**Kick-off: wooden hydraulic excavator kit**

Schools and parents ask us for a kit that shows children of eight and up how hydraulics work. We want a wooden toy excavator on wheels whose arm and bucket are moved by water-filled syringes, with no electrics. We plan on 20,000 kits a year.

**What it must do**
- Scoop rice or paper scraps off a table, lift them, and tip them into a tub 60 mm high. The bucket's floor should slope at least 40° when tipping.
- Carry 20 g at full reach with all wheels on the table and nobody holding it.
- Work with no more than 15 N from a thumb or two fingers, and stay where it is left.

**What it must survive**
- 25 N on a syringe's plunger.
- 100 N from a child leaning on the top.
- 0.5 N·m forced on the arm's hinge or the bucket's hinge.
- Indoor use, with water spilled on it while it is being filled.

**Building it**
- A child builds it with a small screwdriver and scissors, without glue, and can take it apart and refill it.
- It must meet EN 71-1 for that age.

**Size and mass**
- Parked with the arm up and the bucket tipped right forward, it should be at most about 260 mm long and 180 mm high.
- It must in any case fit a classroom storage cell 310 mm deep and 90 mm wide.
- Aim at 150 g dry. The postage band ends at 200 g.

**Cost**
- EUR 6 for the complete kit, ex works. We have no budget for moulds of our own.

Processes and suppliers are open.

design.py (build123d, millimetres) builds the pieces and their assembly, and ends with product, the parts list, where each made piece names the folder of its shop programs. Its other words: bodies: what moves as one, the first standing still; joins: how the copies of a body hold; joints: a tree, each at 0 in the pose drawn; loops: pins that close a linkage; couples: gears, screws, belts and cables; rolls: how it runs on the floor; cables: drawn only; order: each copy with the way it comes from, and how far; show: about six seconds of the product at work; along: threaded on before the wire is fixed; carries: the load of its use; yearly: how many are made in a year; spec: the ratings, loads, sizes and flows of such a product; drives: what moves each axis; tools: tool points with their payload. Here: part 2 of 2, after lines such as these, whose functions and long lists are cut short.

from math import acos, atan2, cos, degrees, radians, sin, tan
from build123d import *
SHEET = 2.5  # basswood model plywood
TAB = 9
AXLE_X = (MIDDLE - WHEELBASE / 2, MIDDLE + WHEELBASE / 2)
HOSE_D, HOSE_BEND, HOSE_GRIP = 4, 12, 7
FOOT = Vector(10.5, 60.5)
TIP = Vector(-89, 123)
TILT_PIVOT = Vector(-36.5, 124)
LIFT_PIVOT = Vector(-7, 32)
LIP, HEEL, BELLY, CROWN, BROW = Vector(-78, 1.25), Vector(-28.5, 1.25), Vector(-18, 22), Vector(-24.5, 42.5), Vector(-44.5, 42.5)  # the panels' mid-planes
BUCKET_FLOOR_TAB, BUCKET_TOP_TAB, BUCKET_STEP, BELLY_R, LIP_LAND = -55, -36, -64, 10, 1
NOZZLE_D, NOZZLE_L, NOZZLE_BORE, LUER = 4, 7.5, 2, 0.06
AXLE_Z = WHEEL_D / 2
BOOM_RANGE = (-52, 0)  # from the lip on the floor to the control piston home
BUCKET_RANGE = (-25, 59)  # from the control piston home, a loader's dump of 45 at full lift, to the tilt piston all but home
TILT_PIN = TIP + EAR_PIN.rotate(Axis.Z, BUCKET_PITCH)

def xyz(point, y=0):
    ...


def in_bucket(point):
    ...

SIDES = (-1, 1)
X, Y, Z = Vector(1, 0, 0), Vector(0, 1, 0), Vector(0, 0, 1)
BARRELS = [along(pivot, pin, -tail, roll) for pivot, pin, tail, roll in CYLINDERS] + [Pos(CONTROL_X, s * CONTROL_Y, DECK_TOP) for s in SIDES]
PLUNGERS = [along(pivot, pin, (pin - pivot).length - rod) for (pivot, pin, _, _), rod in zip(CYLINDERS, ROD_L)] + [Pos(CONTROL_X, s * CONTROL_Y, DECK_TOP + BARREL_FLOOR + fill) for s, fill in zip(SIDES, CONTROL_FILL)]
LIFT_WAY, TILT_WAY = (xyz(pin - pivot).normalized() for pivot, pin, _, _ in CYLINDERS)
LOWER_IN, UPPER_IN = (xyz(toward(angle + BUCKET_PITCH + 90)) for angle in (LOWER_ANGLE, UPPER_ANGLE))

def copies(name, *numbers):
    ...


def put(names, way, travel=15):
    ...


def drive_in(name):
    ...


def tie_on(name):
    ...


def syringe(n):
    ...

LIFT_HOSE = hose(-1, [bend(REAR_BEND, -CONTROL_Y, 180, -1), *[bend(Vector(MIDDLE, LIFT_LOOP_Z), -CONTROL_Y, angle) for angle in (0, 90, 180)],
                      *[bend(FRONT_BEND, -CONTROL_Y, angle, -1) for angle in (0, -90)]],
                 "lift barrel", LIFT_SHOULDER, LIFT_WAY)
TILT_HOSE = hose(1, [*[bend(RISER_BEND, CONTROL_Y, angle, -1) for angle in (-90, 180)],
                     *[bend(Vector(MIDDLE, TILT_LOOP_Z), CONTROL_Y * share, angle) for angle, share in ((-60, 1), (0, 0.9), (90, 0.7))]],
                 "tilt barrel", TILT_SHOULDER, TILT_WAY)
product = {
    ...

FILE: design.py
    "joins": [
        # The pins are a light push fit in the wood; it is the collars that keep them in
        *[[f"Boom side-{side}", f"Pin-{pin}", "press"] for side in (1, 2) for pin in (1, 2)],
        *[[f"Bucket ear-{side}", "Short pin-1", "press"] for side in (1, 2)],
        *[[f"Collar-{n}", f"Pin-{(n + 1) // 2}", "press"] for n in range(1, 5)],
        *[[f"Collar-{n}", "Short pin-1", "press"] for n in (5, 6)],
        *[[f"{piece}-{n}", f"Axle-{(n + 1) // 2}", "press"] for piece in ("Hub", "Axle collar") for n in (1, 2, 3, 4)],
        # Pushed, each barrel bears on a shoulder: the lift barrel on its holder, the tilt barrel's flange on the sleeve, the control barrels on the deck.
        # Pulled, with 10 N at most (6 N of suction and a piston's friction), each is held by a tie, which at 25 N of tension grips with 30 N.
        *[[f"Syringe barrel-{n}", seat, "press"] for n, seat in enumerate(["Barrel holder-1", "Housing lid-1", "Housing lid-1"], 2)],
        *[[f"Barrel tie-{n}", f"Syringe barrel-{n + 1}", "tie"] for n in (1, 2, 3)],
        *[["Saddle tie-1", held, "tie"] for held in ("Syringe barrel-1", "Saddle-1")],
        # The T-slots are a light push fit too; the ears and spacers shut the eyes in on the disc
        *[[f"{eye}-{side}", f"Syringe plunger-{n}", "press"] for n, eye in enumerate(("Rod eye", "Short rod eye"), 1) for side in (1, 2)],
    ],
    "joints": [
        {"name": "boom", "type": "hinge", "on": "chassis", "moves": "boom", "at": xyz(FOOT), "axis": Y, "range": BOOM_RANGE},
        {"name": "bucket", "type": "hinge", "on": "boom", "moves": "bucket", "at": xyz(TIP), "axis": Y, "range": BUCKET_RANGE},
        {"name": "lift swing", "type": "hinge", "on": "chassis", "moves": "lift barrel", "at": xyz(LIFT_PIVOT), "axis": Y},
        {"name": "lift stroke", "type": "slide", "on": "lift barrel", "moves": "lift rod", "at": xyz(LIFT_PIVOT), "axis": LIFT_WAY},
        {"name": "tilt swing", "type": "hinge", "on": "boom", "moves": "tilt barrel", "at": xyz(TILT_PIVOT), "axis": Y},
        {"name": "tilt stroke", "type": "slide", "on": "tilt barrel", "moves": "tilt rod", "at": xyz(TILT_PIVOT), "axis": TILT_WAY},
        {"name": "lift control", "type": "slide", "on": "chassis", "moves": "lift control", "at": PLUNGERS[2].position, "axis": Z},
        {"name": "tilt control", "type": "slide", "on": "chassis", "moves": "tilt control", "at": PLUNGERS[3].position, "axis": Z},
        {"name": "front axle", "type": "hinge", "on": "chassis", "moves": "front wheels", "at": [AXLE_X[0], 0, AXLE_Z], "axis": Y},
        {"name": "rear axle", "type": "hinge", "on": "chassis", "moves": "rear wheels", "at": [AXLE_X[1], 0, AXLE_Z], "axis": Y},
    ],
    "loops": [
        {"between": ["lift rod", "boom"], "at": xyz(TIP), "axis": Y},
        {"between": ["tilt rod", "bucket"], "at": xyz(TILT_PIN), "axis": Y},
    ],
    # The thumb drives the control plunger, and the water passes its travel on 1:1 to the equal working syringe;
    "couples": [
        {"follows": "lift control", "drive": "lift stroke", "ratio": -1, "cable": True},
        {"follows": "tilt control", "drive": "tilt stroke", "ratio": -1, "cable": True},
    ],
    # A piston has 61 mm2, and is taken to start at 4 N and run at 3 N, so that two of them hold three times the boom's 2.7 N.
    # Boom: lifted by pressure on a lever of 26 mm or more; rated at 16 N on the thumb (10 N net), peak at 25 N.
    # Bucket: rolled back by suction, which gives 5.9 N at most, on a lever of 20 mm (full dump) to 41 mm; a loaded bucket asks 0.9 N at worst.
    # On the shortest lever it is rated at what starts the piston (1.9 N net), peak at what keeps it running (2.9 N net). It dumps by pressure, with 0.2 N m or more.
    "drives": [
        {"joint": "boom", "by": ["Syringe barrel-1", "Syringe plunger-1"], "rated": 0.26, "peak": 0.5, "speed": 30},
        {"joint": "bucket", "by": ["Syringe barrel-2", "Syringe plunger-2"], "rated": 0.035, "peak": 0.055, "speed": 45},
    ],
    # Left alone, it keeps all four wheels down with 20 g at full reach, 162 mm ahead of the front axle; filled with water, it tips at 22 g
    "tools": [{"on": "Bucket floor-1", "at": xyz(in_bucket((BUCKET_TOP_TAB - TAB, HEEL.Y + SHEET / 2))), "payload_kg": 0.02}],
    "carries": [{"on": ["Bucket floor-1"], "newtons": 0.2}],
    "rolls": {"along": -X, "wheels": [["front axle", "Tyre-1"], ["rear axle", "Tyre-3"]]},
    # No electrics. Two closed water circuits, 1.6 bar at 10 N and 4.1 bar at 25 N, in soft PVC hose 2.5 x 4 that is stretched over the nozzles:
    # left control syringe (3) to the lift syringe (1), right control syringe (4) to the tilt syringe (2).
    # To fill or drain them, the lid is unscrewed and lifted with its syringes; the slack in the cab lets the hoses' ends follow into the open.
    # Each working syringe draws water from a cup and, nozzle up, drives the air out until its piston is home. Then the control syringe is pushed on,
    # with 1.85 mL for the boom and 2.9 mL for the bucket: these amounts end the lift and the dump.
    "cables": [
        *[{"d": HOSE_D, "finish": "clear", "through": way} for way in (LIFT_HOSE, TILT_HOSE)],
        {"d": NOZZLE_BORE, "finish": "clear", "through": [["lift control", PLUNGERS[2].position, -Z], *LIFT_HOSE, ["lift rod", PLUNGERS[0].position, LIFT_WAY]]},
        {"d": NOZZLE_BORE, "finish": "clear", "through": [["tilt control", PLUNGERS[3].position, -Z], *TILT_HOSE, ["tilt rod", PLUNGERS[1].position, TILT_WAY]]},
    ],
    "order": [
        {"put": ["Deck-1"]},
        {"group": "cab", "steps": [
            {"put": ["Left cab side-1"]},
            put(["Cab front-1", "Cab back-1", "Housing back-1"], Y), put(["Screen-1"], Y),
            put(["Right cab side-1"], Y)]},
        put(["@cab"], Z), put(copies("Boom bracket", 1, 2), Z, 25), drive_in("deck"),
        {"group": "frame", "steps": [
            {"put": ["Nozzle holder-1"]},
            put(["Saddle-1"], LIFT_WAY), drive_in("saddle"),
            put(["Cylinder lug-1"], -Y), put(["Cylinder lug-2"], Y),
            put(["Front plate-1"], X), drive_in("lugs"),
            {"group": "ladder", "steps": [{"put": ["Rail-1"]}, put(copies("Cross plate", 1, 2), Y), put(["Rail-2"], Y)]},
            put(["@ladder"], X), drive_in("front"),
            put(["Rear plate-1"], X), drive_in("rear"),
            put(["Counterweight-1"], Z)]},
        put(["@frame"], -Z, 30),
        put(["Left skirt-1"], -Y), drive_in("skirt -1"), put(["Right skirt-1"], Y), drive_in("skirt 1"),
        # The arm is stacked on its left side, layer by layer: the pins go in first, and every later piece drops over one or into a slot
        {"group": "arm", "steps": [
            {"put": ["Boom side-1"]},
            put(["Pin-2"], Y), put(["Collar-3"], -Y),
            {"group": "left ear", "steps": [{"put": ["Bucket ear-1"]}, put(["Short pin-1"], Y), put(["Collar-5"], -Y)]},
            put(["@left ear"], Y, 30),
            put(copies("Spacer", 1, 4), Y, 30), put(["Rod eye-1", "Short rod eye-1"], Y, 30), put(copies("Spacer", 2, 5), Y, 30),
            put(syringe(1), Y, 30),
            {"group": "tilt cylinder", "steps": [
                {"put": syringe(2)},
                put(["Barrel sleeve-1"], -TILT_WAY, 80), put(["Barrel holder-1"], -TILT_WAY, 70), tie_on("Barrel tie-1")]},
            put(["@tilt cylinder"], Y, 30),
            put(["Rod eye-2", "Short rod eye-2"], Y, 20), put(copies("Spacer", 3, 6), Y),
            put(["Bucket ear-2"], Y), put(["Boom side-2"], Y), put(copies("Collar", 4, 6), Y),
            put(["Bucket lower back-1"], LOWER_IN), drive_in("lower back"),
            put(["Bucket upper back-1"], UPPER_IN), drive_in("upper back"),
            put(["Bucket side-1"], -Y), put(["Bucket floor-1", "Bucket top-1"], Y, 70), put(["Bucket side-2"], Y),
            drive_in("bucket side -1"), drive_in("bucket side 1")]},
        put(["@arm"], LIFT_WAY, 30),  # with both hoses on their nozzles; they are threaded back through the chassis and up into the rear housing
        put(["Pin-1"], -Y, 35), put(["Collar-1"], -Y), put(["Collar-2"], Y), tie_on("Saddle tie-1"),
        {"group": "controls", "steps": [
            {"put": ["Housing lid-1"]},
            put(syringe(3), Z, 40), put(syringe(4), Z, 40), tie_on("Barrel tie-2"), tie_on("Barrel tie-3")]},
        put(["@controls"], Z, 40), drive_in("lid"),  # the circuits are filled and closed just before, above the housing
        put(["Floor-1"], -Z), drive_in("floor"), put(["Roof-1"], Z), drive_in("roof"),
        put(copies("Axle", 1, 2), -Y, 80),
        put(copies("Axle collar", 1, 3), -Y, 20), put(copies("Axle collar", 2, 4), Y, 20),
        *[put([f"Hub-{n}", f"Tyre-{n}"], Y * s, 20) for n, s in enumerate(SIDES * 2, 1)],
    ],
    "show": [
        {"move": {"boom": -51, "bucket": 58}, "seconds": 1.8},
        {"move": {"roll": 60}, "seconds": 0.8},
        {"move": {"boom": -1}, "seconds": 1.8},
        {"move": {"roll": 0}, "seconds": 0.8},
        {"move": {"bucket": -24}, "seconds": 2},
        {"move": {"bucket": 0}, "seconds": 0.8},
    ],
    "spec": {"grams": 150, "size": [260, None, 180],
             "loads": [{"joint": "boom", "newton_metres": 0.5}, {"joint": "bucket", "newton_metres": 0.5}, {"in": "Syringe barrel-1", "bar": 4.1},
                       {"on": "Syringe plunger-3", "newtons": 25, "way": -Z}, {"on": "Roof-1", "newtons": 100, "way": -Z}],
             "flows": [{"of": "water", "bar": 1.6, "bore": NOZZLE_BORE, "in": (BARRELS[control] * Pos(0, 0, -NOZZLE_L / 2)).position, "out": (BARRELS[working] * Pos(0, 0, -NOZZLE_L / 2)).position}
                       for control, working in ((2, 0), (3, 1))]},
}
